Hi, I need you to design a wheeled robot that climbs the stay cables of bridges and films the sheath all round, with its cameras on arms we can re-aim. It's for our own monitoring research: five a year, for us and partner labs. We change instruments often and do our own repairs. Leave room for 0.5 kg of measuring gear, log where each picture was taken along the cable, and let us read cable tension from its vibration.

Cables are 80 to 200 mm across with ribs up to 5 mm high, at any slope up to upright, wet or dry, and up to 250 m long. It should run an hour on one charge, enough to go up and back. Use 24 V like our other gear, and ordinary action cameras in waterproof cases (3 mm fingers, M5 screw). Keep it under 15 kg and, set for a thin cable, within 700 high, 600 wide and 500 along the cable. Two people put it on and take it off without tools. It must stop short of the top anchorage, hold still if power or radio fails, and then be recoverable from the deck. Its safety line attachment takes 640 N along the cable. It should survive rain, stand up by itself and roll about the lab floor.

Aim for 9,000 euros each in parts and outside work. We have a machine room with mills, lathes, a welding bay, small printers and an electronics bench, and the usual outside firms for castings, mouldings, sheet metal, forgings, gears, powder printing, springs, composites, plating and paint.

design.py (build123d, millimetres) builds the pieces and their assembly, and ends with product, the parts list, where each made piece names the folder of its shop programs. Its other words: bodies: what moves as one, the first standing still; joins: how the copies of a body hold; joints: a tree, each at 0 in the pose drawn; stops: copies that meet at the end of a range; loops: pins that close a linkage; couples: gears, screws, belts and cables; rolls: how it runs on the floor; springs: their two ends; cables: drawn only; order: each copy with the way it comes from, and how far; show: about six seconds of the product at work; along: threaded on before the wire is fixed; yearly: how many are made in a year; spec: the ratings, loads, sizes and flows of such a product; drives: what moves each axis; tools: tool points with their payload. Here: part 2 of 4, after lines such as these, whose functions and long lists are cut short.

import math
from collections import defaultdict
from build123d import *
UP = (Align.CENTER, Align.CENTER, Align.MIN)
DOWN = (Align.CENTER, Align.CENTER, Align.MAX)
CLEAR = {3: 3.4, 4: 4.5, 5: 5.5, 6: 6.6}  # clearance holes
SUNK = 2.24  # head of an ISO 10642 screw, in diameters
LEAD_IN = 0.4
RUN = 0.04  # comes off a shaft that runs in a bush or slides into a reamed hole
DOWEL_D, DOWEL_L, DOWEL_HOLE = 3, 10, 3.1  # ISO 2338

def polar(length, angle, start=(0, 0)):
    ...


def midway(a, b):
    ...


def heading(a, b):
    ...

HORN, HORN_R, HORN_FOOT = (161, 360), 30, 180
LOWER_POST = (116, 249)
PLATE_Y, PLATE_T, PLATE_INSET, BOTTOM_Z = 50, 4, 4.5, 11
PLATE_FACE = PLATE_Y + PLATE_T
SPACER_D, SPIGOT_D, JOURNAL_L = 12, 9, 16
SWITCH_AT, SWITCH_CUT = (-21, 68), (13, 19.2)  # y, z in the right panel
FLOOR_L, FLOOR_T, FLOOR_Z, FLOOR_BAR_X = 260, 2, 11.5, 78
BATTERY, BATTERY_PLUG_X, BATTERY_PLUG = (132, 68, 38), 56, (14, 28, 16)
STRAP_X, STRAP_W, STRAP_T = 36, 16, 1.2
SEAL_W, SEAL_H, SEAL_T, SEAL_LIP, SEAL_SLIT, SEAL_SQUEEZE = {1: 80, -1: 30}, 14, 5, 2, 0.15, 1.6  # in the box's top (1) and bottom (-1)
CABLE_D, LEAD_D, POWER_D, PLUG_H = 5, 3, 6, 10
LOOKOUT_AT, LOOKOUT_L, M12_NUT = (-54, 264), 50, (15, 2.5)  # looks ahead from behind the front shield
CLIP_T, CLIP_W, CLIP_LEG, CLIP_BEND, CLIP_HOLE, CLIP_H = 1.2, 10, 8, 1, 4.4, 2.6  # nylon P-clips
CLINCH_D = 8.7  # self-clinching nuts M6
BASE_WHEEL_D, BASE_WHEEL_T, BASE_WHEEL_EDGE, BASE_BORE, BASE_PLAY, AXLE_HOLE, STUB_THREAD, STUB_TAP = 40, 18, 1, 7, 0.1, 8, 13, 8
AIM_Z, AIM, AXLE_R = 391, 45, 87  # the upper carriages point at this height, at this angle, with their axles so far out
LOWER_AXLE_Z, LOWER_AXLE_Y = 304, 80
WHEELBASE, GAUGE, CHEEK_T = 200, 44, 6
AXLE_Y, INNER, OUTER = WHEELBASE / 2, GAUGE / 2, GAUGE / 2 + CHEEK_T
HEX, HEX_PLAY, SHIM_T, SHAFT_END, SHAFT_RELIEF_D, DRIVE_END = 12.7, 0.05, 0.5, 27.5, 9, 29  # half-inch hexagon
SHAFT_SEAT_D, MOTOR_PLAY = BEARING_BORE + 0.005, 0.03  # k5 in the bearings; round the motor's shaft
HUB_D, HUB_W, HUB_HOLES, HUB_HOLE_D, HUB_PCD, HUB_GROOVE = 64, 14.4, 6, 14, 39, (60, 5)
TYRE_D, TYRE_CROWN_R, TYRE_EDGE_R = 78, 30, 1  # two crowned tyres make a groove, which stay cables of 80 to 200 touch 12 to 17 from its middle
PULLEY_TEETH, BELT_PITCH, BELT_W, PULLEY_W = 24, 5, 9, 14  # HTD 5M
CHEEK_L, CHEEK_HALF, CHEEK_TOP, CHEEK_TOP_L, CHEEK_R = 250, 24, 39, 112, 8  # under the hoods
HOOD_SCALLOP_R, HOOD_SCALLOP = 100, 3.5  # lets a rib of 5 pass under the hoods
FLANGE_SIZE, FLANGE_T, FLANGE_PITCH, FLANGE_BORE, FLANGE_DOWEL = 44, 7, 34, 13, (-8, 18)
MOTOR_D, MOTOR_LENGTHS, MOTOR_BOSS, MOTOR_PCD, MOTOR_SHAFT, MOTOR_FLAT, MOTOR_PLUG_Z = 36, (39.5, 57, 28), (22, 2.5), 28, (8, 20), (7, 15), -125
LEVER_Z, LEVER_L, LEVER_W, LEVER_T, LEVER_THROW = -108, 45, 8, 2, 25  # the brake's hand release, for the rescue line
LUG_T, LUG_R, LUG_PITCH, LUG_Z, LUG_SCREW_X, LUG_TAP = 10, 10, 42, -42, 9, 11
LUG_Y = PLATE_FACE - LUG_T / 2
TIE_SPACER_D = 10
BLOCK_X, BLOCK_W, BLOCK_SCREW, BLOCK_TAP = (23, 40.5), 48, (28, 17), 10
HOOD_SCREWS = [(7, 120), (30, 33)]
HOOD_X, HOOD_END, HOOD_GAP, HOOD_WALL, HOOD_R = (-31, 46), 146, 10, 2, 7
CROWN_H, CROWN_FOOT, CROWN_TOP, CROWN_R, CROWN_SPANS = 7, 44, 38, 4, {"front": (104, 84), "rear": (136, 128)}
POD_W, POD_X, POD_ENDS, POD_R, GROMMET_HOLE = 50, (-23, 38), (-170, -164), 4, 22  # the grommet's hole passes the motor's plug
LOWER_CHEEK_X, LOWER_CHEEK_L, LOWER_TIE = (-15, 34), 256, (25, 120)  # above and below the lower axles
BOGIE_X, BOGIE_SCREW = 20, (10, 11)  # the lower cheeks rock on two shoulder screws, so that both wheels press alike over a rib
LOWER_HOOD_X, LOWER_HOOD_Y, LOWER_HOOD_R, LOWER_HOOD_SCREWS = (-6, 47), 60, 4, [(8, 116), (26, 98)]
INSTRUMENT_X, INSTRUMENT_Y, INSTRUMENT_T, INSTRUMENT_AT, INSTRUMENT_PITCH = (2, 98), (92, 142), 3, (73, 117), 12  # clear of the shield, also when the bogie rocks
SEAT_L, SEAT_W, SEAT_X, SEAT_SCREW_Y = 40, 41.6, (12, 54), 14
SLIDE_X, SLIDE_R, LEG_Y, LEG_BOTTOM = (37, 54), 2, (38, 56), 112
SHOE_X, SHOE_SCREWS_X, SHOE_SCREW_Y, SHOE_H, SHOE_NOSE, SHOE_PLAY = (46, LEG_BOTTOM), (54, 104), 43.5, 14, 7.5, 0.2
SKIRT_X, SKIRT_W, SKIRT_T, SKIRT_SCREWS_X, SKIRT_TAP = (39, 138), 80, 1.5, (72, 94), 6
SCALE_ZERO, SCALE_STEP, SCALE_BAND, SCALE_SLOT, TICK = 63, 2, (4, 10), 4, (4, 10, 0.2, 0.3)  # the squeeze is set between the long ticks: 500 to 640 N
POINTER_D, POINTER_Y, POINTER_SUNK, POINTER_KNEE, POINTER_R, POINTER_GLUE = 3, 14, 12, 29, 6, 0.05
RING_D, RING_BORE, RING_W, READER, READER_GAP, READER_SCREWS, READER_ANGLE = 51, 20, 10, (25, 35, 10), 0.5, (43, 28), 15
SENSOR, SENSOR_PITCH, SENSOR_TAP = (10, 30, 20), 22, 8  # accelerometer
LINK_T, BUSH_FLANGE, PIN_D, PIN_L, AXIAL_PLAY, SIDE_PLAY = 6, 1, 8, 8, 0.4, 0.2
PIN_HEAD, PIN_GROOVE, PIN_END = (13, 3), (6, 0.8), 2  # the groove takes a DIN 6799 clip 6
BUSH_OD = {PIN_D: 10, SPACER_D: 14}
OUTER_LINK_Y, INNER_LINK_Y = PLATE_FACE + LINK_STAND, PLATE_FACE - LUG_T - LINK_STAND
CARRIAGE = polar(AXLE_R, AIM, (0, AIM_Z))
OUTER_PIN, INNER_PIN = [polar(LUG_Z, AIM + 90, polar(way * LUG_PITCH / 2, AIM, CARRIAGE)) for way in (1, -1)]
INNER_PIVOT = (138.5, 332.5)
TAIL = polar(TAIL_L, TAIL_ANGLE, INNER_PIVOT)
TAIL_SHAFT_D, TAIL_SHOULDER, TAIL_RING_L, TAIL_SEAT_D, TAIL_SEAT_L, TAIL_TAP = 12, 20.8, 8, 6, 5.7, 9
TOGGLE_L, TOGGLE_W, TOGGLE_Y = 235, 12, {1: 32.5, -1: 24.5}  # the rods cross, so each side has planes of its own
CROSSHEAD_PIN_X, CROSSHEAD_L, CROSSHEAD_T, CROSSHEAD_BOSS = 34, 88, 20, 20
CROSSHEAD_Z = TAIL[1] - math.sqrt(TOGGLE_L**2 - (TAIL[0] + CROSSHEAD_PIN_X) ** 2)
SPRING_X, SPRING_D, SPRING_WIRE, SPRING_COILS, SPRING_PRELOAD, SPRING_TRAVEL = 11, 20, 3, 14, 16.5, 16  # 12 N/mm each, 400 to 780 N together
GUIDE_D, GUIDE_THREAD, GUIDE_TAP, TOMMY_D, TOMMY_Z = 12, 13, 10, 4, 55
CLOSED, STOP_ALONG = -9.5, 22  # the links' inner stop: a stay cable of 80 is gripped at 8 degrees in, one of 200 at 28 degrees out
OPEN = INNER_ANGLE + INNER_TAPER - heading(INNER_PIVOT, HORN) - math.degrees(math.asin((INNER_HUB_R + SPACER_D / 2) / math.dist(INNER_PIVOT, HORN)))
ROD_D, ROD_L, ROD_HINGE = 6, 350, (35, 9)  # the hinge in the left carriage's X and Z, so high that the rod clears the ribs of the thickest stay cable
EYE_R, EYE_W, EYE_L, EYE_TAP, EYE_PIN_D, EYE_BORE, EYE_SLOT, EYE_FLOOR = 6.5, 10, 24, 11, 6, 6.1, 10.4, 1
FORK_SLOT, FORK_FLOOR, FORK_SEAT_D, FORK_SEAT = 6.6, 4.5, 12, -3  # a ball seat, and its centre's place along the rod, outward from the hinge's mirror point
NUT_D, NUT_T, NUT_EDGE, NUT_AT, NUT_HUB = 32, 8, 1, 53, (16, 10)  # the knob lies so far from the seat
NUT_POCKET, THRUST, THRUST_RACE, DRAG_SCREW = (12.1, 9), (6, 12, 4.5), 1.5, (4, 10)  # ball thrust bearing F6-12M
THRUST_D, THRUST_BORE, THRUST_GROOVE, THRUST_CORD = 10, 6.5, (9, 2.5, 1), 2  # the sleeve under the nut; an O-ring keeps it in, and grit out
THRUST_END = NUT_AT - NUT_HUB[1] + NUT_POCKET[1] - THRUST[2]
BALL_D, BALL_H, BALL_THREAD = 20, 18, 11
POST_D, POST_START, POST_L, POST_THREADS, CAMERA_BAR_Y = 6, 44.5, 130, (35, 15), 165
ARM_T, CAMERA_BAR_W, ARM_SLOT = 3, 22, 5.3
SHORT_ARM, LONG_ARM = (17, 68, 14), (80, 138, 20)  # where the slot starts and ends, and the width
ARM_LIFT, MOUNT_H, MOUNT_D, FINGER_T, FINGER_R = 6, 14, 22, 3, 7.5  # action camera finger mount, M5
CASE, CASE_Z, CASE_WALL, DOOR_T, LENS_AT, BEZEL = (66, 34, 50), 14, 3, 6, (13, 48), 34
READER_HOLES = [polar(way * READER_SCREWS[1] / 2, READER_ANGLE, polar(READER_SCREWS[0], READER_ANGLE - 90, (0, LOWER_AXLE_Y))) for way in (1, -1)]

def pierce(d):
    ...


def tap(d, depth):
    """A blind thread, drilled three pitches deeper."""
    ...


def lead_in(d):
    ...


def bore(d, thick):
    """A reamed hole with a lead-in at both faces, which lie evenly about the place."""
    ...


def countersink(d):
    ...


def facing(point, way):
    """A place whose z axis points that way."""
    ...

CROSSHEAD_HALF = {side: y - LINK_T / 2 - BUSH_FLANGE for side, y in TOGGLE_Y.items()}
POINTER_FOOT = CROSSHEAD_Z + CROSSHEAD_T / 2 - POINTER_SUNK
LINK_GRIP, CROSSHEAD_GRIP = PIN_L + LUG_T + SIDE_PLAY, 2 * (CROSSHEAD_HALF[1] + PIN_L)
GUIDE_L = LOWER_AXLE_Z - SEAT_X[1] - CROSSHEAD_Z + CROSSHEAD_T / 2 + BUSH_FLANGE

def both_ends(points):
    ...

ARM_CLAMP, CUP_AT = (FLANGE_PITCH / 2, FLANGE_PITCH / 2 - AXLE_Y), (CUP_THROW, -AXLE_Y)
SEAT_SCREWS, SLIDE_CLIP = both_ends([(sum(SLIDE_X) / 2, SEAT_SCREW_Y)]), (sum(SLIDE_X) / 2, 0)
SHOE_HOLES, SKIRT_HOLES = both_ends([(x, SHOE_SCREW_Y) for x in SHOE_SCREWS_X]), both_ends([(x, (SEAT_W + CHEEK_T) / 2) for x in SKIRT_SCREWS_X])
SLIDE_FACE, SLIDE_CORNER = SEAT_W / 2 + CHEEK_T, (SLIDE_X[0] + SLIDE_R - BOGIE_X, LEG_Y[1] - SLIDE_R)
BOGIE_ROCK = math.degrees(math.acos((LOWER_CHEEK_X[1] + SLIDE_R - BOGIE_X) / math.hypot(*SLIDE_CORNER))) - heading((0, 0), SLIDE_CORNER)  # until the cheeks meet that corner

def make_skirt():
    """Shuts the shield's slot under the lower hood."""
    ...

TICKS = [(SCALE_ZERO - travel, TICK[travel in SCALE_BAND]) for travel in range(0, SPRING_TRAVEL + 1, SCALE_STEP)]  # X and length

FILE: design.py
def make_gauge_plate():
    """The rear skirt: the pointer shows in it how far the springs are pressed."""
    with BuildPart() as plate:
        add(make_skirt())
        with BuildSketch():
            with Locations((SCALE_ZERO - SPRING_TRAVEL / 2, 0)):
                SlotCenterToCenter(SPRING_TRAVEL + 1, SCALE_SLOT)
        extrude(amount=SKIRT_T, mode=Mode.SUBTRACT)
        for x, long in TICKS:
            with Locations(*[(x, way * (SCALE_SLOT / 2 + 1 + long / 2), SKIRT_T) for way in (1, -1)]):
                Box(TICK[2], long, TICK[3], align=DOWN, mode=Mode.SUBTRACT)
    return plate.part


def make_tie_spacer():
    with BuildPart() as spacer:
        Cylinder(TIE_SPACER_D / 2, GAUGE)
        chamfer(spacer.edges().filter_by(GeomType.CIRCLE), LEAD_IN)
        pierce(CLEAR[5])
    return spacer.part


def motor_shaft_section(play):
    with BuildSketch() as section:
        Circle(MOTOR_SHAFT[0] / 2 + play)
        with Locations((MOTOR_FLAT[0] - MOTOR_SHAFT[0] / 2 + play, 0)):
            Rectangle(MOTOR_SHAFT[0], MOTOR_SHAFT[0], align=(Align.MIN, Align.CENTER), mode=Mode.SUBTRACT)
    return section.sketch


def wheel_shaft(end):
    """Its bearing seats reach so far toward -Z, and SHAFT_END toward +Z."""
    with BuildPart() as shaft:
        with Locations((0, 0, -end)):
            Cylinder(SHAFT_SEAT_D / 2, end + SHAFT_END, align=UP)
        chamfer(shaft.edges().filter_by(GeomType.CIRCLE), LEAD_IN)
        with BuildSketch():
            RegularPolygon(HEX / 2, 6, major_radius=False)
        extrude(amount=INNER - SHIM_T, both=True)
    return shaft.part


def make_wheel_shaft():
    with BuildPart() as shaft:
        add(wheel_shaft(SHAFT_END))
        pierce(SHAFT_RELIEF_D)
    return shaft.part


def make_drive_shaft():
    with BuildPart() as shaft:
        add(wheel_shaft(DRIVE_END))
        extrude(motor_shaft_section(MOTOR_PLAY), amount=-DRIVE_END, mode=Mode.SUBTRACT)  # takes the motor's 8 mm shaft by its flat, and stands clear of the flat's shoulder
        with Locations((0, 0, MOTOR_FLAT[1] + 1 - DRIVE_END)):
            Cylinder(SHAFT_RELIEF_D / 2, 2 * SHAFT_END, align=UP, mode=Mode.SUBTRACT)
    return shaft.part


def hexagon_bore():
    with BuildSketch() as bore:
        RegularPolygon((HEX + HEX_PLAY) / 2, 6, major_radius=False)
    extrude(bore.sketch, amount=2 * HUB_W, both=True, mode=Mode.SUBTRACT)


def make_wheel_hub():
    with BuildPart() as hub:
        Cylinder(HUB_D / 2, HUB_W, align=UP)  # knurled, so that the tyre can't turn on it
        with Locations((0, 0, HUB_W / 2)):  # the tyre's rib lies in this groove, and can't walk off
            Cylinder(HUB_D, HUB_GROOVE[1], mode=Mode.SUBTRACT)
            Cylinder(HUB_GROOVE[0] / 2, HUB_GROOVE[1])
        with PolarLocations(HUB_PCD / 2, HUB_HOLES):
            pierce(HUB_HOLE_D)
        with Locations((0, 0, HUB_W / 2)):
            bore(HEX + HEX_PLAY, HUB_W)
        hexagon_bore()
    return hub.part


def make_tyre():
    thin = TYRE_D / 2 - TYRE_CROWN_R + math.sqrt(TYRE_CROWN_R**2 - HUB_W**2)
    with BuildPart() as tyre:
        with BuildSketch(Plane.XZ) as section:
            with BuildLine():
                Polyline((TYRE_D / 2, HUB_W), (HUB_D / 2, HUB_W), (HUB_D / 2, 0), (thin, 0))
                RadiusArc((thin, 0), (TYRE_D / 2, HUB_W), -TYRE_CROWN_R)
            make_face()
            fillet(section.vertices().sort_by(Axis.X)[2:], TYRE_EDGE_R)
            with Locations((HUB_D / 2, HUB_W / 2)):
                Rectangle(HUB_D - HUB_GROOVE[0], HUB_GROOVE[1])
        revolve(axis=Axis.Z)
    return tyre.part


def make_wheel_spacer():
    with BuildPart() as spacer:
        Cylinder((RING_BORE - RUN) / 2, PULLEY_W)  # the odometer's ring is bonded on here
        chamfer(spacer.edges().filter_by(GeomType.CIRCLE), LEAD_IN)
        bore(HEX + HEX_PLAY, PULLEY_W)
        hexagon_bore()
    return spacer.part


FLANGE_PILOT = (MOTOR_BOSS[0] + 0.1, MOTOR_BOSS[1] + 0.3)
MOTOR_HOLES = [polar(MOTOR_PCD / 2, angle) for angle in (0, 90, 180, 270)]


def make_motor_flange():
    with BuildPart() as flange:
        with BuildSketch():
            RectangleRounded(FLANGE_SIZE, FLANGE_SIZE, 4)
            Circle(FLANGE_BORE / 2, mode=Mode.SUBTRACT)
            with GridLocations(FLANGE_PITCH, FLANGE_PITCH, 2, 2):
                Circle(CLEAR[5] / 2, mode=Mode.SUBTRACT)
            with Locations(*both_ends([FLANGE_DOWEL])):  # centre it on the cheek's bearing
                Circle((DOWEL_D + RUN / 2) / 2, mode=Mode.SUBTRACT)
        extrude(amount=FLANGE_T)
        with Locations(facing((0, 0, 0), (0, 0, -1))):  # centres the gearbox
            Cylinder(FLANGE_PILOT[0] / 2, FLANGE_PILOT[1], align=DOWN, mode=Mode.SUBTRACT)
            lead_in(FLANGE_PILOT[0])
        with Locations(*[(*at, FLANGE_T) for at in MOTOR_HOLES]):
            countersink(3)
    return flange.part


def tie_block():
    with BuildPart() as block:
        with Locations((sum(BLOCK_X) / 2, 0, 0)):
            Box(BLOCK_X[1] - BLOCK_X[0], BLOCK_W, GAUGE)
        with Locations(*[facing((*at, way * INNER), (0, 0, way)) for at in both_ends([BLOCK_SCREW]) for way in (1, -1)]):
            tap(5, BLOCK_TAP)
    return block.part


def make_hinge_block():
    with BuildPart() as block:
        add(tie_block())
        with Locations((ROD_HINGE[0], 0, EYE_FLOOR)):
            Box(GAUGE, EYE_SLOT, GAUGE, align=UP, mode=Mode.SUBTRACT)
        with Locations(facing((ROD_HINGE[0], 0, ROD_HINGE[1]), (0, 1, 0))):
            bore(EYE_PIN_D, BLOCK_W)
    return block.part


ROD_LINE = Location((ROD_HINGE[0], 0, ROD_HINGE[1]), (0, 90 + AIM, 0))  # in a carriage: Z along the tie rod, outward; X down


def make_fork_block():
    with BuildPart() as block:
        add(tie_block())
        with Locations(ROD_LINE * Location((FORK_FLOOR, 0, 0))):  # the rod drops in from above
            Box(GAUGE, FORK_SLOT, 2 * GAUGE, align=(Align.MAX, Align.CENTER, Align.CENTER), mode=Mode.SUBTRACT)
        with Locations(ROD_LINE * Location((0, 0, FORK_SEAT))):  # the nut's sleeve sinks in here, and so locks the rod in the fork
            Cylinder(FORK_SEAT_D / 2, GAUGE, align=UP, mode=Mode.SUBTRACT)
            Sphere(FORK_SEAT_D / 2, mode=Mode.SUBTRACT)
    return block.part


def make_seat_block():
    with BuildPart() as block:
        with Locations((sum(SEAT_X) / 2, 0, 0)):
            Box(SEAT_X[1] - SEAT_X[0], SEAT_L, SEAT_W)
        for way in (1, -1):
            with Locations(*[facing((*at, way * SEAT_W / 2), (0, 0, way)) for at in SEAT_SCREWS]):
                tap(5, BLOCK_TAP)
            with Locations(facing((BOGIE_X, 0, way * SEAT_W / 2), (0, 0, way))):
                tap(6, BOGIE_SCREW[1] + 2)
            with Locations(facing((SEAT_X[1], 0, way * SPRING_X), (1, 0, 0))):
                tap(8, GUIDE_THREAD + 2)
            with Locations(facing((SEAT_X[0], way * SENSOR_PITCH / 2, 0), (-1, 0, 0))):
                tap(3, SENSOR_TAP)
    return block.part


def make_guide_shoe():
    long = SHOE_X[1] - SHOE_X[0]
    with BuildPart() as shoe:
        with Locations((0, LEG_Y[0], 0)):
            Box(long, LEG_Y[1] - LEG_Y[0], SHOE_NOSE, align=(Align.CENTER, Align.MIN, Align.MIN))  # runs in the plate's slot
            Box(long, PLATE_Y - SHOE_PLAY - LEG_Y[0], SHOE_H, align=(Align.CENTER, Align.MIN, Align.MIN))  # runs on its inner face
        with Locations(*[(x - sum(SHOE_X) / 2, SHOE_SCREW_Y, SHOE_H) for x in SHOE_SCREWS_X]):
            pierce(CLEAR[4])
    return shoe.part


def hood_form(end, wall):
    """An upper hood of the right carriage, toward that end of Y; with wall, the room inside it."""
    half, top, far = OUTER + HOOD_WALL - wall, HOOD_X[1] - wall, HOOD_END - wall
    with BuildPart() as form:
        with Locations(((HOOD_X[0] - 2 * wall + top) / 2, end * (HOOD_GAP - 2 * wall + far) / 2, 0)):
            Box(top - HOOD_X[0] + 2 * wall, far - HOOD_GAP + 2 * wall, 2 * half)
        fillet(form.edges().filter_by(lambda e: e.center().X > HOOD_X[0] + 1 and end * e.center().Y > HOOD_GAP + 1), HOOD_R - wall)
        sections = []
        for x, reach, wide in zip((top, top + CROWN_H), CROWN_SPANS["rear" if end > 0 else "front"], (CROWN_FOOT, CROWN_TOP)):
            near = HOOD_GAP + 2 + (x - top) / 3 + wall
            with BuildSketch(Plane.YZ.offset(x), mode=Mode.PRIVATE) as section:
                with Locations((end * (near + reach - wall) / 2, 0)):
                    RectangleRounded(reach - wall - near, wide - 2 * wall, CROWN_R - wall)
            sections.append(section.sketch)
        loft(sections, ruled=True)
        if end > 0:  # the motor's pod, open toward the stay cable
            with BuildSketch(Plane.XZ.offset(-AXLE_Y)):
                inner, outer = POD_X[0] - wall, POD_X[1] - wall
                Polygon((inner, 0), (inner, POD_ENDS[0] + wall), (outer, POD_ENDS[1] + wall), (outer, 0), align=None)
            extrude(amount=POD_W / 2 - wall, both=True)
            fillet(form.edges().filter_by(lambda e: e.center().Z < -2 * OUTER and e.center().X > 0), POD_R - wall)
    return form.part


def upper_hood(end):
    with BuildPart() as hood:
        add(hood_form(end, 0))
        add(hood_form(end, HOOD_WALL), mode=Mode.SUBTRACT)
        with Locations((LUG_PITCH / 2 + LUG_R + 1, end * LUG_Y, -OUTER)):  # slides on past the lug
            Box(2 * LUG_PITCH, LUG_T + 1, 4 * HOOD_WALL, align=(Align.MAX, Align.CENTER, Align.CENTER), mode=Mode.SUBTRACT)
        with Locations(facing((HOOD_X[0] + HOOD_SCALLOP - HOOD_SCALLOP_R, 0, 0), (0, 1, 0))):
            pierce(2 * HOOD_SCALLOP_R)
        with Locations(*[(x, end * y) for x, y in HOOD_SCREWS]):
            Cylinder(CLEAR[4] / 2, 2 * OUTER + 4 * HOOD_WALL, mode=Mode.SUBTRACT)
        if end > 0:
            with Locations((0, AXLE_Y, -OUTER)):  # and past the motor's flange
                Box(GAUGE, POD_W - 2 * HOOD_WALL, HOOD_WALL, align=(Align.MAX, Align.CENTER, Align.MAX), mode=Mode.SUBTRACT)
            with Locations(facing((POD_X[1], AXLE_Y, MOTOR_PLUG_Z), (1, 0, 0))):
                pierce(GROMMET_HOLE)
        else:
            with Locations((*ARM_CLAMP, 0)):  # passes the camera arm's spacer
                Cylinder(TIE_SPACER_D / 2 + 0.5, GAUGE, align=UP, mode=Mode.SUBTRACT)
    return hood.part


def make_right_front_hood():
    return upper_hood(-1)


def make_right_rear_hood():
    return upper_hood(1)


def make_left_front_hood():
    with BuildPart() as hood:
        add(mirror(upper_hood(-1), about=Plane.XZ, mode=Mode.PRIVATE))
    return hood.part


def make_left_rear_hood():
    with BuildPart() as hood:
        add(mirror(upper_hood(1), about=Plane.XZ, mode=Mode.PRIVATE))
    return hood.part


def make_instrument_plate():
    """Hangs beside the rear lower hood, on the hood's screws; the measuring gear is bolted to it below the hood."""
    (top, bottom), (near, far) = INSTRUMENT_X, INSTRUMENT_Y
    with BuildPart() as plate:
        with BuildSketch():
            with Locations(((top + bottom) / 2, (near + far) / 2)):
                RectangleRounded(bottom - top, far - near, 4)
        extrude(amount=INSTRUMENT_T)
        with Locations(*LOWER_HOOD_SCREWS):
            pierce(CLEAR[4])
        with Locations((*INSTRUMENT_AT, 0)), GridLocations(INSTRUMENT_PITCH, INSTRUMENT_PITCH, 4, 4):
            pierce(CLEAR[4])
    return plate.part


def make_lower_hood():
    top, bottom = LOWER_HOOD_X
    with BuildPart() as hood:
        for wall, mode in ((0, Mode.ADD), (HOOD_WALL, Mode.SUBTRACT)):
            with BuildPart(mode=mode) as form:
                with Locations((top - wall, LOWER_HOOD_Y - wall, 0)):
                    Box(bottom - top, HOOD_END - LOWER_HOOD_Y, 2 * (OUTER + HOOD_WALL - wall), align=(Align.MIN, Align.MIN, Align.CENTER))
                fillet(form.edges().filter_by(lambda e: e.center().X > 0 and e.center().Y > LOWER_HOOD_Y + 1), LOWER_HOOD_R - wall)
        with Locations(*LOWER_HOOD_SCREWS):
            pierce(CLEAR[4])
        with Locations(facing((bottom, CHEEK_L / 2, 0), (1, 0, 0))):
            pierce(5)  # drain
    return hood.part


# ---------------------------------------------------------------- tie rod and camera arms


def make_rod_eye():
    with BuildPart() as eye:
        with BuildSketch() as outline:
            Circle(EYE_R)
            Rectangle(EYE_L, EYE_W, align=(Align.MIN, Align.CENTER))
            fillet(outline.vertices().filter_by_position(Axis.X, 1, EYE_R), 4)
            Circle(EYE_BORE / 2, mode=Mode.SUBTRACT)
        extrude(amount=EYE_W / 2, both=True)
        with Locations(facing((EYE_L, 0, 0), (1, 0, 0))):
            tap(ROD_D, EYE_TAP)
    return eye.part


def make_clamp_nut():
    with BuildPart() as nut:
        with Locations((0, 0, NUT_HUB[1])):
            Cylinder(NUT_D / 2, NUT_T, align=UP)  # knurled
        chamfer(nut.edges().filter_by(GeomType.CIRCLE), NUT_EDGE)
        Cylinder(NUT_HUB[0] / 2, NUT_HUB[1], align=UP)
        chamfer(nut.edges().group_by(Axis.Z)[0], LEAD_IN)
        pierce(ROD_D)
        Cylinder(NUT_POCKET[0] / 2, NUT_POCKET[1], align=UP, mode=Mode.SUBTRACT)
        with Locations(facing((0, 0, 0), (0, 0, -1))):
            lead_in(NUT_POCKET[0])
        with Locations(facing((0, 0, NUT_HUB[1] + NUT_T / 2), (1, 0, 0))):  # a nylon-tipped screw drags on the rod, so that the nut can't shake loose
            Cylinder(DRAG_SCREW[0] / 2, NUT_D, align=UP, mode=Mode.SUBTRACT)
    return nut.part


def make_thrust_sleeve():
    """The centre of its ball nose lies at the origin."""
    with BuildPart() as sleeve:
        Sphere(FORK_SEAT_D / 2)
        Cylinder(THRUST_D / 2, 2 * FORK_SEAT_D, mode=Mode.INTERSECT)
        Cylinder(THRUST_D / 2, THRUST_END, align=UP)
        chamfer(sleeve.edges().group_by(Axis.Z)[-1], LEAD_IN / 2)
        with Locations((0, 0, THRUST_END - THRUST_GROOVE[2])):
            Cylinder(THRUST_D, THRUST_GROOVE[1], align=DOWN, mode=Mode.SUBTRACT)
            Cylinder(THRUST_GROOVE[0] / 2, THRUST_GROOVE[1], align=DOWN)
        pierce(THRUST_BORE)
    return sleeve.part


def make_camera_post():
    with BuildPart() as post:
        Cylinder(POST_D / 2, POST_L, align=UP)  # M6 at both ends
        chamfer(post.edges().filter_by(GeomType.CIRCLE), 0.5)
    return post.part


def make_camera_bar():
    span = math.dist(HORN, LOWER_POST)
    with BuildPart() as bar:
        with BuildSketch():
            SlotCenterToCenter(span, CAMERA_BAR_W)
            Circle(ARM_SLOT / 2, mode=Mode.SUBTRACT)
            with GridLocations(span, 0, 2, 1):
                Circle(CLEAR[POST_D] / 2, mode=Mode.SUBTRACT)
        extrude(amount=ARM_T, dir=(0, 0, 1))
    return bar.part


def slotted_arm(start, end, wide):
    with BuildPart() as arm:
        with BuildSketch():
            with Locations((end / 2, 0)):
                SlotCenterToCenter(end, wide)
            Circle(ARM_SLOT / 2, mode=Mode.SUBTRACT)
            with Locations(((start + end) / 2, 0)):
                SlotCenterToCenter(end - start - ARM_SLOT + 5, ARM_SLOT, mode=Mode.SUBTRACT)
        extrude(amount=ARM_T)
    return arm.part


def make_short_arm():
    return slotted_arm(*SHORT_ARM)


def make_long_arm():
    return slotted_arm(*LONG_ARM)


# ---------------------------------------------------------------- bought parts


def socket(key, top, depth):
    with BuildSketch(Plane.XY.offset(top)) as hexagon:
        RegularPolygon(key / 2, 6, major_radius=False)
    extrude(hexagon.sketch, amount=-depth, mode=Mode.SUBTRACT)


def make_screw(kind, d, length):
    head, high, key = {
        "ISO4762": {3: (5.5, 3, 2.5), 4: (7, 4, 3), 5: (8.5, 5, 4)},
        "ISO7380": {3: (5.7, 1.65, 2), 4: (7.6, 2.2, 2.5), 5: (9.5, 2.75, 3), 6: (10.5, 3.3, 4)},
        "ISO10642": {3: (SUNK * 3, 0, 2), 5: (SUNK * 5, 0, 3)},
    }[kind][d]
    with BuildPart() as screw:
        Cylinder(d / 2, length, align=DOWN)
        chamfer(screw.edges().group_by(Axis.Z)[0], 0.12 * d)
        if kind == "ISO4762":
            Cylinder(head / 2, high, align=UP)
            chamfer(screw.edges().group_by(Axis.Z)[-1], 0.08 * d)
        elif kind == "ISO7380":
            with BuildSketch(Plane.XZ):
                with BuildLine():
                    Polyline((0.62 * key, high), (0, high), (0, 0), (head / 2, 0), (head / 2, 0.15 * high))
                    RadiusArc((head / 2, 0.15 * high), (0.62 * key, high), -0.6 * head)
                make_face()
            revolve(axis=Axis.Z)
        else:
            Cone(d / 2, head / 2, (head - d) / 2, align=DOWN)
        socket(key, high, 0.45 * d)
    return screw.part


def make_tapping_screw(d, length=13):
    head, high, tip = 1.9 * d, 0.83 * d, 0.8 * d
    with BuildPart() as screw:
        Cylinder(head / 2, high, align=UP)
        fillet(screw.edges().group_by(Axis.Z)[-1], d / 3)
        Cylinder(d / 2, length - tip, align=DOWN)
        with Locations((0, 0, tip - length)):
            Cone(d / 10, d / 2, tip, align=DOWN)
        with Locations((0, 0, high)):
            Box(1.1 * d, 0.8, high / 2, align=DOWN, mode=Mode.SUBTRACT)
            Box(0.8, 1.1 * d, high / 2, align=DOWN, mode=Mode.SUBTRACT)
    return screw.part


def make_wing_screw():
    with BuildPart() as screw:
        Cylinder(2.5, 16, align=DOWN)
        chamfer(screw.edges().group_by(Axis.Z)[0], 0.6)
        Cylinder(5, 7, align=UP)
        with BuildSketch(Plane.XZ):
            Polygon((0, 2), (4, 2), (13, 8), (13, 13), (9, 13), (4, 6), (0, 6), align=None)
            mirror(about=Plane.YZ)
        extrude(amount=1.2, both=True)
    return screw.part


def make_shoulder_screw():
    with BuildPart() as screw:
        with Locations((0, 0, BOGIE_SCREW[0])):
            Cylinder(6.5, 5.5, align=UP)
        chamfer(screw.edges().group_by(Axis.Z)[-1], 0.5)
        socket(4, BOGIE_SCREW[0] + 5.5, 3.3)
        Cylinder(PIN_D / 2, BOGIE_SCREW[0], align=UP)
        Cylinder(2.3, 2.6, align=DOWN)  # the thread's relief
        with Locations((0, 0, -2.6)):
            Cylinder(3, BOGIE_SCREW[1] - 2.6, align=DOWN)
        chamfer(screw.edges().group_by(Axis.Z)[0], 0.6)
    return screw.part


def make_drag_screw():
    """Its nylon tip stands on Z = 0."""
    with BuildPart() as screw:
        with Locations((0, 0, 1)):
            Cylinder(DRAG_SCREW[0] / 2, DRAG_SCREW[1] - 1, align=UP)
        chamfer(screw.edges().filter_by(GeomType.CIRCLE), 0.4)
        Cylinder(1, 1, align=UP)
        socket(2, DRAG_SCREW[1], 2.5)
    return screw.part


def make_o_ring():
    with BuildPart() as ring:
        Torus((THRUST_GROOVE[0] + THRUST_CORD) / 2, THRUST_CORD / 2)
    return ring.part


def make_e_clip():
    with BuildPart() as clip:
        with BuildSketch():
            Circle(6)
            Circle(PIN_GROOVE[0] / 2, mode=Mode.SUBTRACT)
            Rectangle(6, 5.3, align=(Align.MAX, Align.CENTER), mode=Mode.SUBTRACT)
        extrude(amount=0.7)
    return clip.part


def make_nut(d, flats, high):
    with BuildPart() as nut:
        Cylinder(flats / math.sqrt(3), high, align=UP)
        chamfer(nut.edges().filter_by(GeomType.CIRCLE), 0.07 * flats)
        with BuildSketch():
            RegularPolygon(flats / 2, 6, major_radius=False)
        extrude(amount=high, mode=Mode.INTERSECT)
        pierce(d)
    return nut.part


def make_lock_nut():
    with BuildPart() as nut:
        add(make_nut(5, 8, 4.7))
        Cylinder(3.6, 6.2, align=UP)  # holds the nylon ring
        pierce(5)
    return nut.part


def make_ring(bore, outside, high):
    with BuildPart() as ring:
        Cylinder(outside / 2, high, align=UP)
        pierce(bore)
    return ring.part


def make_pin(d, length, lead):
    with BuildPart() as pin:
        Cylinder(d / 2, length, align=UP)
        chamfer(pin.edges().filter_by(GeomType.CIRCLE), lead)
    return pin.part


def make_threaded_rod():
    with BuildPart() as rod:
        Cylinder(ROD_D / 2, ROD_L, align=DOWN)
        chamfer(rod.edges().group_by(Axis.Z)[0], 0.6)
    return rod.part


def make_bush(bore, length):
    with BuildPart() as bush:
        Cylinder(BUSH_OD[bore] / 2, length - BUSH_FLANGE, align=DOWN)  # as it sits in its H7 hole; as sold it is about 0.1 larger
        chamfer(bush.edges().group_by(Axis.Z)[0], LEAD_IN)
        Cylinder({PIN_D: 15, SPACER_D: 20}[bore] / 2, BUSH_FLANGE, align=UP)
        pierce(bore + RUN)
    return bush.part


def make_clinch_nut():
    with BuildPart() as nut:
        Cylinder(5.5, 4, align=UP)
        Cylinder(CLINCH_D / 2, 0.9, align=DOWN)
        pierce(6)
    return nut.part


def make_omni_wheel():
    """Its two rows of free rollers are drawn in one with the hub."""
    with BuildPart() as wheel:
        Cylinder(15, BASE_WHEEL_T, align=UP)
        with Locations(*[facing((*polar(BASE_WHEEL_D / 2 - 3.6, 30 * k), BASE_WHEEL_T * (3 - 2 * (k % 2)) / 4), (*polar(1, 30 * k + 90), 0)) for k in range(12)]):
            Cylinder(3.9, 11)
        Cylinder(BASE_WHEEL_D / 2, 4 * BASE_WHEEL_T, mode=Mode.INTERSECT)
        pierce(BASE_BORE)
    return wheel.part


def make_eye_bolt():
    with BuildPart() as bolt:
        Cylinder(3, 25, align=DOWN)
        Cylinder(8, 4, align=UP)
        with Locations(Location((0, 0, 15), (90, 0, 0))):
            Torus(11, 3)
    return bolt.part


PULLEY_R = PULLEY_TEETH * BELT_PITCH / (2 * math.pi)
BELT_LAND, BELT_BACK = 0.57, 1.17  # inside and outside the pitch line; the round teeth of belt and pulley are drawn with straight flanks


def make_pulley():
    with BuildPart() as pulley:
        with BuildSketch():
            Circle(PULLEY_R - BELT_LAND - 0.02)
            with PolarLocations(PULLEY_R - BELT_LAND, PULLEY_TEETH, 180 / PULLEY_TEETH):
                Polygon((0.3, 1.7), (-2.16, 1.15), (-2.16, -1.15), (0.3, -1.7), align=None, mode=Mode.SUBTRACT)
        extrude(amount=PULLEY_W / 2, both=True)
        with Locations(*[(0, 0, way * (PULLEY_W - 1.5) / 2) for way in (1, -1)]):
            Cylinder(21, 1.5)
        hexagon_bore()
    return pulley.part


def make_belt():
    half_loop = WHEELBASE + math.pi * PULLEY_R

    def point(s, depth):
        way, s, r = (1 if s < half_loop else -1), s % half_loop, PULLEY_R - BELT_LAND - depth
        x, y = (r, s - AXLE_Y) if s < WHEELBASE else polar(r, math.degrees((s - WHEELBASE) / PULLEY_R), (0, AXLE_Y))
        return way * x, way * y

    with BuildPart() as belt:
        with BuildSketch():
            SlotCenterToCenter(WHEELBASE, 2 * (PULLEY_R + BELT_BACK), rotation=90)
            tooth = ((-1.5, 0), (-1, 1.9), (1, 1.9), (1.5, 0))
            Polygon(*[point((k + 0.5) * BELT_PITCH + u, depth) for k in range(round(2 * half_loop / BELT_PITCH)) for u, depth in tooth], align=None, mode=Mode.SUBTRACT)
        extrude(amount=BELT_W / 2, both=True)
    return belt.part


def motor_journal(play):
    """The round of the output shaft, with its collar inside the gearbox."""
    reach = MOTOR_SHAFT[1] - MOTOR_FLAT[1]
    with BuildPart() as journal:
        Cylinder(MOTOR_SHAFT[0] / 2 + play, 2 * (reach + play))
        with Locations((0, 0, 1 - reach)):
            Cylinder(MOTOR_SHAFT[0] + play, 2 * (1 + play))
    return journal.part


def make_gear_motor():
    gear, can, tail = MOTOR_LENGTHS
    with BuildPart() as motor:
        for start, long, d in ((0, gear, MOTOR_D), (gear, can, MOTOR_D - 0.6), (gear + can, tail, MOTOR_D)):  # gearbox, motor, brake and encoder
            with Locations((0, 0, -start)):
                Cylinder(d / 2, long, align=DOWN)
        chamfer(motor.edges().group_by(Axis.Z)[0], 1.5)
        Cylinder(MOTOR_BOSS[0] / 2, MOTOR_BOSS[1], align=UP)
        with Locations((MOTOR_D / 2, 0, MOTOR_PLUG_Z + OUTER + FLANGE_T)):
            Box(12, 18, 7)  # eight-way plug
        with Locations(*MOTOR_HOLES):
            Cylinder(1.5, 7, align=DOWN, mode=Mode.SUBTRACT)
        add(motor_journal(0.05), mode=Mode.SUBTRACT)
        with Locations(*[Location((0, 0, LEVER_Z), (0, 0, way * LEVER_THROW)) for way in (-1, 0, 1)]):  # the room in which the lever swings
            Box(MOTOR_D, LEVER_W, LEVER_T + 0.1, align=(Align.MAX, Align.CENTER, Align.CENTER), mode=Mode.SUBTRACT)
        with Locations((0, 0, LEVER_Z)):
            Cylinder(LEVER_W + 0.05, LEVER_T + 0.1, mode=Mode.SUBTRACT)
    return motor.part


def make_brake_lever():
    with BuildPart() as lever:
        with BuildSketch():
            Circle(LEVER_W)
            with Locations((-LEVER_L / 2, 0)):
                SlotCenterToCenter(LEVER_L, LEVER_W)
            with Locations((-LEVER_L, 0)):
                Circle(2, mode=Mode.SUBTRACT)
        extrude(amount=LEVER_T / 2, both=True)
    return lever.part


def make_motor_shaft():
    with BuildPart() as shaft:
        add(motor_journal(0))
        extrude(motor_shaft_section(0), amount=MOTOR_SHAFT[1])
    return shaft.part


def make_encoder_reader():
    with BuildPart() as reader:
        with BuildSketch():
            with Locations((RING_D / 2 + READER_GAP, 0)):
                RectangleRounded(*READER[:2], 1.5, align=(Align.MIN, Align.CENTER))
        extrude(amount=READER[2] / 2, both=True)
        with Locations(*[(READER_SCREWS[0], way * READER_SCREWS[1] / 2, READER[2] / 2) for way in (1, -1)]):
            pierce(CLEAR[3])
            Cylinder(2.9, 2.5, align=DOWN, mode=Mode.SUBTRACT)
    return reader.part


def make_accelerometer():
    with BuildPart() as sensor:
        with BuildSketch():
            RectangleRounded(SENSOR[2], SENSOR[1], 3)
            with GridLocations(0, SENSOR_PITCH, 1, 2):
                Circle(CLEAR[3] / 2, mode=Mode.SUBTRACT)
        extrude(amount=SENSOR[0])
    return sensor.part


def make_battery():
    with BuildPart() as battery:
        Box(*BATTERY, align=UP)
        fillet(battery.edges(), 3)
        with Locations((BATTERY_PLUG_X, 0, BATTERY[2])):
            Cylinder(BATTERY_PLUG[0] / 2, 2, align=UP)  # its socket
            with Locations((0, 0, 2)):
                Box(BATTERY_PLUG[0], BATTERY_PLUG[1], BATTERY_PLUG[2] - 2, align=UP)  # the lead's angled plug
    return battery.part


def make_strap():
    with BuildPart() as strap:
        with BuildSketch(Plane.YZ):
            with Locations((0, (BATTERY[2] - FLOOR_T) / 2)):
                RectangleRounded(BATTERY[1] + 2 * STRAP_T, BATTERY[2] + FLOOR_T + 2 * STRAP_T, 1 + STRAP_T)
                RectangleRounded(BATTERY[1], BATTERY[2] + FLOOR_T, 1, mode=Mode.SUBTRACT)
        extrude(amount=STRAP_W / 2, both=True)
    return strap.part


def make_switch_housing():
    with BuildPart() as housing:
        with BuildSketch():
            RectangleRounded(21, 15, 1)
        extrude(amount=2)
        Box(SWITCH_CUT[1] - 0.3, SWITCH_CUT[0] - 0.3, 12.5, align=DOWN)
        with BuildSketch(Plane.XZ):  # snap wedges
            end = SWITCH_CUT[1] / 2 - 0.2
            Polygon((end, -0.8), (end + 0.75, -2.9), (end, -8.1), align=None)
            mirror(about=Plane.YZ)
        extrude(amount=2.9, both=True)
        with Locations((0, 0, -4.6)):
            Box(16.9, 11.3, 10, align=UP, mode=Mode.SUBTRACT)
        with Locations(facing((0, 0, 1), (0, 1, 0))):
            Cylinder(0.65, 12.2, mode=Mode.SUBTRACT)
        with Locations((0, 0, -12.5), (7, 0, -12.5)):
            Box(0.8, 4.8, 7.5, align=DOWN)
    return housing.part


def make_switch_rocker():
    with BuildPart() as rocker:
        with BuildSketch(Plane.XZ):
            Circle(8.3)
            Polygon((0, 2.3), (-8.3, 3.8), (-8.3, -2), (8.3, -2), (8.3, 3.8), align=None, mode=Mode.INTERSECT)
        extrude(amount=5.5, both=True)
        with Locations(facing((0, 0, 0), (0, 1, 0))):
            Cylinder(0.6, 12.1)
    return rocker.part


def make_stop_body():
    with BuildPart() as body:
        Cylinder(10, 5, align=UP)
        Cylinder(8, 9.5, align=DOWN)
        with Locations((0, 0, 5)):
            Cylinder(6.7, 10, mode=Mode.SUBTRACT)
        with Locations((0, 0, -9.5)):
            Box(11, 11, 18.5, align=DOWN)  # contact block
        with Locations((0, 3.5, -28), (0, -3.5, -28)):
            Box(2.8, 0.5, 6, align=DOWN)
    return body.part


def make_stop_head():
    with BuildPart() as head:
        with Locations((0, 0, 13)):
            Cylinder(15, 14, align=UP)
        fillet(head.edges().group_by(Axis.Z)[-1], 7)
        with Locations((0, 0, 4)):
            Cylinder(6.6, 10, align=UP)
    return head.part


def make_charging_socket():
    with BuildPart() as jack:
        Cylinder(6.9, 2, align=UP)
        Cylinder(6, 14, align=DOWN)
        with Locations((0, 0, 2)):
            Cylinder(3.15, 10, align=DOWN, mode=Mode.SUBTRACT)
        Cylinder(1.2, 9, align=DOWN)
        with Locations((0, 0, -14), (0, 4, -14)):
            Box(2.2, 0.4, 4.5, align=DOWN)
    return jack.part


def make_socket_cap():
    with BuildPart() as cap:
        Cylinder(7, 2.5, align=UP)
        chamfer(cap.edges().group_by(Axis.Z)[-1], 0.8)
        Cylinder(3.15, 2, align=DOWN)
    return cap.part


def make_aerial():
    with BuildPart() as aerial:
        Cylinder(5, 50, align=UP)
        fillet(aerial.edges().group_by(Axis.Z)[-1], 4)
        Cylinder(8, 6, align=UP)
        Cylinder(6, 10, align=DOWN)
    return aerial.part


def make_obstacle_sensor():
    with BuildPart() as sensor:
        Cylinder(6, LOOKOUT_L, align=DOWN)
        chamfer(sensor.edges().filter_by(GeomType.CIRCLE), 0.6)
        Cylinder(4.5, 0.5, align=DOWN, mode=Mode.SUBTRACT)  # its window
    return sensor.part


def make_grommet():
    with BuildPart() as grommet:
        with Locations((0, 0, 0.75), (0, 0, -HOOD_WALL - 0.75)):
            Cylinder(GROMMET_HOLE / 2 + 1.5, 1.5)
        Cylinder(GROMMET_HOLE / 2, HOOD_WALL, align=DOWN)
        pierce(CABLE_D)
        Box(GROMMET_HOLE, SEAL_SLIT, GROMMET_HOLE, align=(Align.MIN, Align.CENTER, Align.CENTER), mode=Mode.SUBTRACT)  # it opens round the cable
    return grommet.part


def clip_loop(d):
    """The middle of a P-clip's loop, from the foot of its screw."""
    return d / 2 + CLIP_LEG, 0, d / 2 + CLIP_T


def make_cable_clip(d):
    """The cable runs along Y above the origin, and the screw stands toward +X."""
    screw, _, high = clip_loop(d)
    loop, bend, upper, end = (d + CLIP_T) / 2, CLIP_BEND + CLIP_T / 2, CLIP_H - CLIP_T / 2, screw + CLIP_W / 2
    fall = math.degrees(math.asin((high - upper - bend) / (loop + bend)))
    knee = polar(loop + bend, fall)[0]
    with BuildPart() as clip:
        with BuildLine(Plane.XZ) as path:
            Line((end, CLIP_T / 2), (0, CLIP_T / 2))
            CenterArc((0, high), loop, -90, -270 - fall)
            CenterArc((knee, upper + bend), bend, 180 - fall, 90 + fall)
            Line((knee, upper), (end, upper))
        with BuildSketch(Plane((end, 0, CLIP_T / 2), (0, 1, 0), (-1, 0, 0))):
            Rectangle(CLIP_W, CLIP_T)
        sweep(path=path.line)
        with Locations((screw, 0)):
            pierce(CLIP_HOLE)
        fillet(clip.edges().filter_by(Axis.Z).group_by(Axis.X)[-1], 0.4 * CLIP_W)
    return clip.part


def make_ball_knob():
    with BuildPart() as ball:
        with Locations((0, 0, BALL_H - BALL_D / 2)):
            Sphere(BALL_D / 2)
        Box(BALL_D, BALL_D, BALL_D, align=DOWN, mode=Mode.SUBTRACT)
        Cylinder(ROD_D / 2, BALL_THREAD, align=UP, mode=Mode.SUBTRACT)
    return ball.part


def fingers(places, root):
    for x in places:
        with BuildSketch(Plane.YZ.offset(x)) as finger:
            Circle(FINGER_R)
            with Locations((0, root / 2)):
                Rectangle(2 * FINGER_R, abs(root))
            Circle(2.55, mode=Mode.SUBTRACT)
        extrude(finger.sketch, amount=FINGER_T / 2, both=True)


MOUNT_BASE = MOUNT_H - FINGER_R - 0.5


def make_finger_mount():
    with BuildPart() as mount:
        with Locations((0, 0, -MOUNT_H)):
            Cylinder(MOUNT_D / 2, MOUNT_BASE, align=UP)
        chamfer(mount.edges().group_by(Axis.Z)[-1], 0.6)
        fingers((-2 * FINGER_T, 0, 2 * FINGER_T), 1 - MOUNT_H + MOUNT_BASE - 2)
        with Locations(facing((2.5 * FINGER_T, 0, 0), (1, 0, 0))):  # the captive nut
            Cone(6, 5, 6, align=UP)
            Cylinder(2.5, 6, align=UP, mode=Mode.SUBTRACT)
        with Locations((0, 0, -MOUNT_H)):
            Cylinder(2.5, MOUNT_BASE + 1, align=UP, mode=Mode.SUBTRACT)
    return mount.part


def make_thumb_screw():
    with BuildPart() as screw:
        with BuildSketch(Plane.XY.offset(15)):
            Circle(9)
            with PolarLocations(11, 4):
                Circle(4.5, mode=Mode.SUBTRACT)
        extrude(amount=13)
        Cylinder(4.5, 15, align=UP)
        Cylinder(2.5, 20, align=DOWN)
    return screw.part

CASE_MID = CASE_Z + CASE[2] / 2
LENS_PLANE = Plane((LENS_AT[0], -CASE[1] / 2, LENS_AT[1]), (1, 0, 0), (0, -1, 0))
CASE_TOP, LATCH_W, LATCH_T, LATCH_HOOK = CASE_Z + CASE[2], 54, 4, 6
BUTTONS = [facing(at, way) for at, way in (((-15, -CASE[1] / 2, 42), (0, -1, 0)), ((-CASE[0] / 2, -3, 32), (-1, 0, 0)), ((-CASE[0] / 2, -3, 44), (-1, 0, 0)), ((-16, -2, CASE_TOP), (0, 0, 1)))]


def case_section(inset, corner):
    with BuildSketch(Plane.XZ) as section:
        with Locations((0, CASE_MID)):
            RectangleRounded(CASE[0] - 2 * inset, CASE[2] - 2 * inset, corner)
    return section.sketch


def make_camera_case():
    with BuildPart() as case:
        extrude(case_section(0, 7), amount=CASE[1] / 2, both=True)
        fillet(case.edges().filter_by(Axis.Y, reverse=True), 2.5)
        with BuildSketch(Plane.XZ.offset(DOOR_T + 2 - CASE[1] / 2)):  # rim of the back door
            with Locations((0, CASE_MID - 0.75)):
                RectangleRounded(CASE[0] + 3, CASE[2] + 1.5, 8)
        extrude(amount=0.6 - DOOR_T)
        with BuildSketch(LENS_PLANE.offset(-2.6)):
            RectangleRounded(BEZEL - 4, BEZEL - 4, 7)
        extrude(amount=7.6)
        with Locations(LENS_PLANE.location):
            Cylinder(10, 8, align=UP)
            with Locations((0, 0, 8)):
                Cylinder(11, 1.5, align=UP)  # flat window
        fingers((-FINGER_T, FINGER_T), CASE_Z + 1)
        extrude(case_section(CASE_WALL, 4), amount=CASE[1] / 2 - CASE_WALL, both=True, mode=Mode.SUBTRACT)
        with Locations(LENS_PLANE.offset(-CASE_WALL - 1).location):
            Cylinder(8.5, 11, align=UP, mode=Mode.SUBTRACT)
        with Locations(*BUTTONS):
            Cylinder(2, CASE_WALL, align=DOWN, mode=Mode.SUBTRACT)
            with Locations((0, 0, -2)):
                Cylinder(3.2, 1.5, align=DOWN, mode=Mode.SUBTRACT)
        add(make_case_latch(), mode=Mode.SUBTRACT)
    return case.part


def make_camera():
    with BuildPart() as camera:
        extrude(case_section(CASE_WALL + 0.1, 4), amount=CASE[1] / 2 - CASE_WALL, both=True)
        with Locations(LENS_PLANE.offset(-CASE_WALL).location):
            Cylinder(8, 8, align=UP)
    return camera.part


def make_case_latch():
    back = CASE[1] / 2
    with BuildPart() as latch:
        with BuildSketch(Plane.XY.offset(CASE_TOP)):
            with Locations((0, 1)):
                RectangleRounded(LATCH_W + 4, CASE[1] + 2, 4)
        extrude(amount=LATCH_T)
        chamfer(latch.faces().sort_by(Axis.Z)[-1].edges(), 1.5)
        with BuildSketch(Plane.YZ):  # hooks under the door's lip
            with Locations((back, CASE_TOP)):
                Polygon((0, 0), (0, 1.5 - LATCH_HOOK), (-1.2, 1.5 - LATCH_HOOK), (-1.2, -LATCH_HOOK), (2, -LATCH_HOOK), (2, 0), align=None)
        extrude(amount=LATCH_W / 2 - 4, both=True)
        with Locations((-16, 5.5 - back, CASE_TOP)):  # its hinge wire
            Box(12, 1.5, 1.5, align=DOWN)
        with Locations(BUTTONS[-1]):
            pierce(8.2)
    return latch.part


def make_lens_bezel():
    with BuildPart() as bezel:
        with BuildSketch(LENS_PLANE.offset(5)):
            RectangleRounded(BEZEL, BEZEL, 7)
            Circle(10, mode=Mode.SUBTRACT)
        extrude(amount=5)
        chamfer(bezel.faces().sort_by(Axis.Y)[0].outer_wire().edges(), 0.8)
        with Locations(LENS_PLANE.offset(8).location):
            Cylinder(11, 2, align=UP, mode=Mode.SUBTRACT)
    return bezel.part


def make_case_button():
    with BuildPart() as button:
        Cylinder(4, 4.5, align=UP)
        chamfer(button.edges().group_by(Axis.Z)[-1], 0.6)
        Cylinder(2, CASE_WALL, align=DOWN)
        with Locations((0, 0, -2)):
            Cylinder(3, 1, align=DOWN)  # clip
    return button.part


# ---------------------------------------------------------------- where each copy lies, what it moves with, and when it goes in

places, bodies, joins, joints, stops, loops = defaultdict(list), defaultdict(list, frame=[]), [], [], [], []
SIDES = {1: "right", -1: "left"}
ENDS = {-1: "front", 1: "rear"}
FLIP = Location((0, 0, 0), (180, 0, 0))


def fit(piece, body, *spots):
    """Notes copies of a piece on a body, and gives their names."""
    names = [f"{piece}-{len(places[piece]) + k + 1}" for k in range(len(spots))]
    places[piece] += spots
    bodies[body] += names
    return names


def axis_of(spot, way=(0, 0, 1)):
    return [round(v, 6) for v in (spot * Location(way)).position - spot.position]


def put(names, way, travel):
    return {"put": names, "from": list(way), "travel": travel}


def drop(piece, body, travel, *spots):
    """Steps that bring copies in, each down its own z axis."""
    ways = defaultdict(list)
    for name, spot in zip(fit(piece, body, *spots), spots):
        ways[tuple(axis_of(spot))].append(name)
    return [put(names, way, travel) for way, names in ways.items()]


def last(piece):
    return f"{piece}-{len(places[piece])}"


def group(name, steps, way, travel):
    return [{"group": name, "steps": steps}, put(["@" + name], way, travel)]


def upright(y, side=1, at=(0, 0), angle=0):
    """A flat piece drawn in x and z, at depth y; on the left it is turned over."""
    return Plane((side * at[0], y, at[1]), (side, 0, 0), (0, -side, 0)).location * Location((0, 0, 0), (0, 0, angle))


def outward(end, depth, at):
    """A place at that depth of the front (-1) or the rear (1), looking away from the middle."""
    return Plane((at[0], end * depth, at[1]), (-end, 0, 0), (0, end, 0)).location


def on_side(side, at):
    return side * at[0], at[1]


def hinge(name, on, moves, spot, way=(0, 0, 1), **more):
    joints.append({"name": name, "type": "hinge", "on": on, "moves": moves, "at": list(spot.position), "axis": axis_of(spot, way), **more})


def pressed(piece, body, host, spot, travel=12):
    steps = drop(piece, body, travel, spot)
    joins.append([last(piece), host, "press"])
    return steps


def clipped(pin, body, spot, grip):
    """Pushes an E-clip into the groove of the pin at that place."""
    clip = fit("E-clip", body, spot * Location((0, 0, -grip - PIN_GROOVE[1])))
    joins.append([*clip, last(pin), "snap"])
    return [put(clip, axis_of(spot, (1, 0, 0)), 12)]


def link_pin(body, spot):
    return drop("Link pin", body, 25, spot) + clipped("Link pin", body, spot, LINK_GRIP)


def clip_down(piece, d, body, *spots):
    """spots: the feet of the screws, X toward the cable."""
    clips = [at * Location((clip_loop(d)[0], 0, 0), (0, 0, 180)) for at in spots]
    return drop(piece, body, 15, *clips) + drop("Button screw M4x8", body, 10, *[at * Location((0, 0, CLIP_H)) for at in spots])


def shim_and_bearing(body, wheel, shaft, axle):
    """On the end of a shaft that points up that place's z axis."""
    seat = axle * Location((0, 0, INNER))
    steps = drop("Shim", wheel, 10, seat * Location((0, 0, -SHIM_T)))
    steps.append(put(fit("Bearing outer ring", body, seat) + fit("Bearing inner ring", wheel, seat), axis_of(axle), 12))
    joins.append([shaft, last("Bearing inner ring"), "press"])
    return steps


def wheel(body, spot, way):
    steps = [{"put": fit("Wheel hub", body, spot)}, {"put": fit("Tyre", body, spot), "in_place": "poured"}]
    joins.append([last("Tyre"), last("Wheel hub"), "overmould"])
    return group(f"wheel {len(places['Tyre'])}", steps, way, 60)


def running_gear(cheek, body, frame, wheels, middle, between):
    """A carriage, stacked along its axles. cheek(spot, way) fits a cheek by its inner face, middle(wheel, spot) what lies between the tyres,
    and between() what lies between the cheeks; wheels: the body, shaft and Y of each."""
    way, steps, axles = axis_of(frame), cheek(frame * Location((0, 0, -INNER)), 1), []
    for name, piece, y in wheels:
        axle = frame * Location((0, y, 0))
        hinge(name, body, name, axle)
        shaft = fit(piece, name, axle)
        axles.append((name, *shaft, axle))
        steps += group(f"{name} shaft", [{"put": shaft}] + shim_and_bearing(body, name, *shaft, axle * FLIP), way, 20)
        steps += wheel(name, axle * FLIP * Location((0, 0, PULLEY_W / 2 + 0.05)), way) + middle(name, axle)
    steps += between()
    for name, shaft, axle in axles:
        steps += wheel(name, axle * Location((0, 0, PULLEY_W / 2 + 0.05)), way) + shim_and_bearing(body, name, shaft, axle)
    return steps + group(f"{body} cheek", cheek(frame * FLIP * Location((0, 0, -INNER)), -1), way, 20)


def cheek_screws(piece, body, frame, points, lift=0, sides=(1, -1)):
    return drop(piece, body, 20, *[frame * facing((*at, side * (OUTER + lift)), (0, 0, side)) for side in sides for at in points])


LOWER = Plane((0, 0, LOWER_AXLE_Z), (0, 0, -1), (1, 0, 0)).location
UPPER = {side: Location((0, 0, 0), (0, 0, 90 - 90 * side)) * Location((CARRIAGE[0], 0, CARRIAGE[1]), (0, -AIM, 0)) for side in SIDES}
LEAD_CLIP = Plane((-SLIDE_FACE, SLIDE_CLIP[1], LOWER_AXLE_Z - SLIDE_CLIP[0]), (0, 1, 0), (-1, 0, 0)).location  # grips both sensors' leads above their slack loop
READER_PLACE = LOWER * Location((0, LOWER_AXLE_Y, 0), (0, 0, READER_ANGLE - 90))


def bogie():
    body, way = "bogie", axis_of(LOWER)

    def cheek(spot, _):
        return [{"put": fit("Lower cheek", body, spot)}] + pressed("Small bush", body, last("Lower cheek"), spot * Location((BOGIE_X, 0, 0)))

    def middle(name, axle):
        steps = [{"put": fit("Wheel spacer", name, axle)}]
        if name == "lower rear wheel":
            steps += drop("Encoder ring", name, 20, axle * Location((0, 0, -RING_W / 2)))
            joins.append(["Encoder ring-1", last("Wheel spacer"), "glue"])
        return group(f"{name} spacer", steps, way, 50)

    def between():
        holes = [LOWER * Location((*at, 0)) for at in READER_HOLES]
        steps = drop("Reader spacer", body, 30, *[at * Location((0, 0, -INNER)) for at in holes]) + drop("Encoder reader", body, 30, READER_PLACE)
        steps += drop("Screw M3x30", body, 40, *[at * Location((0, 0, READER[2] / 2 - 2.5)) for at in holes])
        return steps + drop("Tie spacer", body, 60, *[LOWER * Location((*at, 0)) for at in both_ends([LOWER_TIE])])

    steps = running_gear(cheek, body, LOWER, [(f"lower {name} wheel", "Wheel shaft", end * LOWER_AXLE_Y) for end, name in ENDS.items()], middle, between)
    hinge(body, "lower carriage", body, LOWER * Location((BOGIE_X, 0, 0)), range=[-BOGIE_ROCK, BOGIE_ROCK], holds_by="load")
    stops.extend({"joint": body, "at": end * BOGIE_ROCK, "between": ["Lower cheek-1", "Slide plate-2"]} for end in ENDS)
    return steps + drop("Sunk screw M5x55", body, 60, *[at * Location((LOWER_TIE[0], -LOWER_TIE[1], OUTER)) for at in (LOWER, LOWER * FLIP)])


def lower_carriage():
    body, sides, steps = "lower carriage", (LOWER, LOWER * FLIP), bogie()
    seat = [{"put": fit("Seat block", body, LOWER)}] + drop("Accelerometer", body, 20, LOWER * Location((SEAT_X[0], 0, 0), (0, -90, 0)))
    seat += drop("Screw M3x16", body, 20, *[LOWER * facing((SEAT_X[0] - SENSOR[0], end * SENSOR_PITCH / 2, 0), (-1, 0, 0)) for end in ENDS])
    steps += group("seat", seat, (0, 0, -1), 60) + drop("Shoulder screw", body, 30, *[at * Location((BOGIE_X, 0, SEAT_W / 2)) for at in sides])
    seats = [Location((side * SPRING_X, 0, LOWER_AXLE_Z - SEAT_X[1])) * FLIP for side in SIDES]
    steps += drop("Spring guide", body, 20, *seats) + drop("Spring", body, 120, *seats)
    head = [{"put": fit("Crosshead", "crosshead", Location((0, 0, CROSSHEAD_Z)))}]
    for seat in seats:
        head += pressed("Long bush", "crosshead", "Crosshead-1", seat * Location((0, 0, GUIDE_L - BUSH_FLANGE)), 30)
    head += drop("Pointer", "crosshead", 20, Location((0, POINTER_Y, POINTER_FOOT)))
    joins.append(["Pointer-1", "Crosshead-1", "glue"])
    steps += group("crosshead", head, (0, 0, -1), 40)
    steps += drop("Stop washer", body, 10, *[seat * Location((0, 0, GUIDE_L)) for seat in seats])
    return steps + drop("Button screw M5x10", body, 15, *[seat * Location((0, 0, GUIDE_L + 1.2)) for seat in seats])


def slide():
    """The plates and shoes that guide the lower carriage in the frame's slots."""
    body, sides = "lower carriage", (LOWER, LOWER * FLIP)
    steps = drop("Slide plate", body, 20, *[at * Location((0, 0, SEAT_W / 2)) for at in sides])
    steps += cheek_screws("Sunk screw M5x14", body, LOWER, SEAT_SCREWS, SLIDE_FACE - OUTER)
    steps += drop("Guide shoe", body, 20, *[at * Location((sum(SHOE_X) / 2, 0, SLIDE_FACE), (0, 0, turn)) for at in sides for turn in (0, 180)])
    steps += cheek_screws("Washer M4", body, LOWER, SHOE_HOLES, SLIDE_FACE - OUTER + SHOE_H) + cheek_screws("Screw M4x20", body, LOWER, SHOE_HOLES, SLIDE_FACE - OUTER + SHOE_H + 0.8)
    return steps + clip_down("Lead clip", 2 * LEAD_D, body, LEAD_CLIP)


NUT_FREE = 22 * 360  # the nut's sleeve has left its seat
# The nut holds the links against opening only; inward they meet the stay cable, or their stop. For a stay cable over 170 the upper cameras are swung aside first
CLAMP = {"range": [CLOSED, OPEN], "after": {"clamp nut": NUT_FREE, "tie rod": 60, "springs": 0}, "holds_by": ["Thrust sleeve-1", "Fork block-1"]}


def linkage(side):
    """The inner links of one side with their lugs, tail shaft and toggle rods, joined to the crosshead."""
    name = SIDES[side]
    inner, toggle, carriage = f"{name} inner links", f"{name} toggle", f"{name} carriage"
    tail, pin = on_side(side, TAIL), (-side * CROSSHEAD_PIN_X, CROSSHEAD_Z)
    slope = heading(TAIL, (-CROSSHEAD_PIN_X, CROSSHEAD_Z))
    steps = [put(fit("Tail shaft", inner, outward(1, 0, tail)), (0, 1, 0), 100)]
    for end in ENDS:
        way, y = (0, end, 0), TOGGLE_Y[side]
        rod = [{"put": fit("Toggle rod", toggle, upright(end * y, side, TAIL, slope))}]
        rod += pressed("Small bush", toggle, last("Toggle rod"), outward(end, y + LINK_T / 2, tail))
        rod += pressed("Small bush", toggle, last("Toggle rod"), outward(end, y - LINK_T / 2, pin) * FLIP)
        rod = group(f"{name} {ENDS[end]} toggle rod", rod, way, 60)
        ring = drop("Tail ring", inner, 30, outward(end, TAIL_SHOULDER if side > 0 else y + LINK_T / 2 + BUSH_FLANGE, tail))
        steps += ring + rod if side > 0 else rod + ring
        link = [{"put": fit("Inner link", inner, upright(end * INNER_LINK_Y, side, INNER_PIVOT))}]
        link += pressed("Large bush", inner, last("Inner link"), outward(end, INNER_LINK_Y + LINK_T / 2, on_side(side, INNER_PIVOT)))
        link += pressed("Small bush", inner, last("Inner link"), outward(end, INNER_LINK_Y + LINK_T / 2, on_side(side, INNER_PIN)))
        link += [put(fit("Lug", carriage, upright(end * LUG_Y, side, midway(OUTER_PIN, INNER_PIN), AIM)), way, 20)]
        link += link_pin(carriage, outward(end, PLATE_FACE - LUG_T - PIN_L, on_side(side, INNER_PIN)) * FLIP)
        steps += group(f"{name} {ENDS[end]} inner link", link, way, 30)
        seat = outward(end, INNER_LINK_Y + LINK_T / 2, tail)
        steps += drop("Washer M4", inner, 10, seat) + drop("Button screw M4x8", inner, 12, seat * Location((0, 0, 0.8)))
    head, rings = outward(-1, CROSSHEAD_GRIP / 2, pin), [outward(end, CROSSHEAD_HALF[1] - 0.3, pin) for end in ENDS if side < 0]  # rings fill up the narrow side
    axle = [{"put": fit("Crosshead pin", "crosshead", head)}] + [put(fit("Tail ring", "crosshead", at), (0, 1, 0), 90) for at in rings[:1]]
    steps += group(f"{name} crosshead pin", axle, (0, -1, 0), 90) + drop("Tail ring", "crosshead", 20, *rings[1:]) + clipped("Crosshead pin", "crosshead", head, CROSSHEAD_GRIP)
    turn = (0, side, 0)
    hinge(f"{name} arm", "frame", inner, Location((side * INNER_PIVOT[0], 0, INNER_PIVOT[1])), turn, **(CLAMP if side > 0 else {}))
    hinge(f"{name} carriage pin", inner, carriage, Location((side * INNER_PIN[0], 0, INNER_PIN[1])), turn)
    hinge(f"{name} toggle pin", inner, toggle, Location((tail[0], 0, tail[1])), turn)
    loops.append({"between": [toggle, "crosshead"], "at": [pin[0], 0, pin[1]], "axis": turn})
    return steps
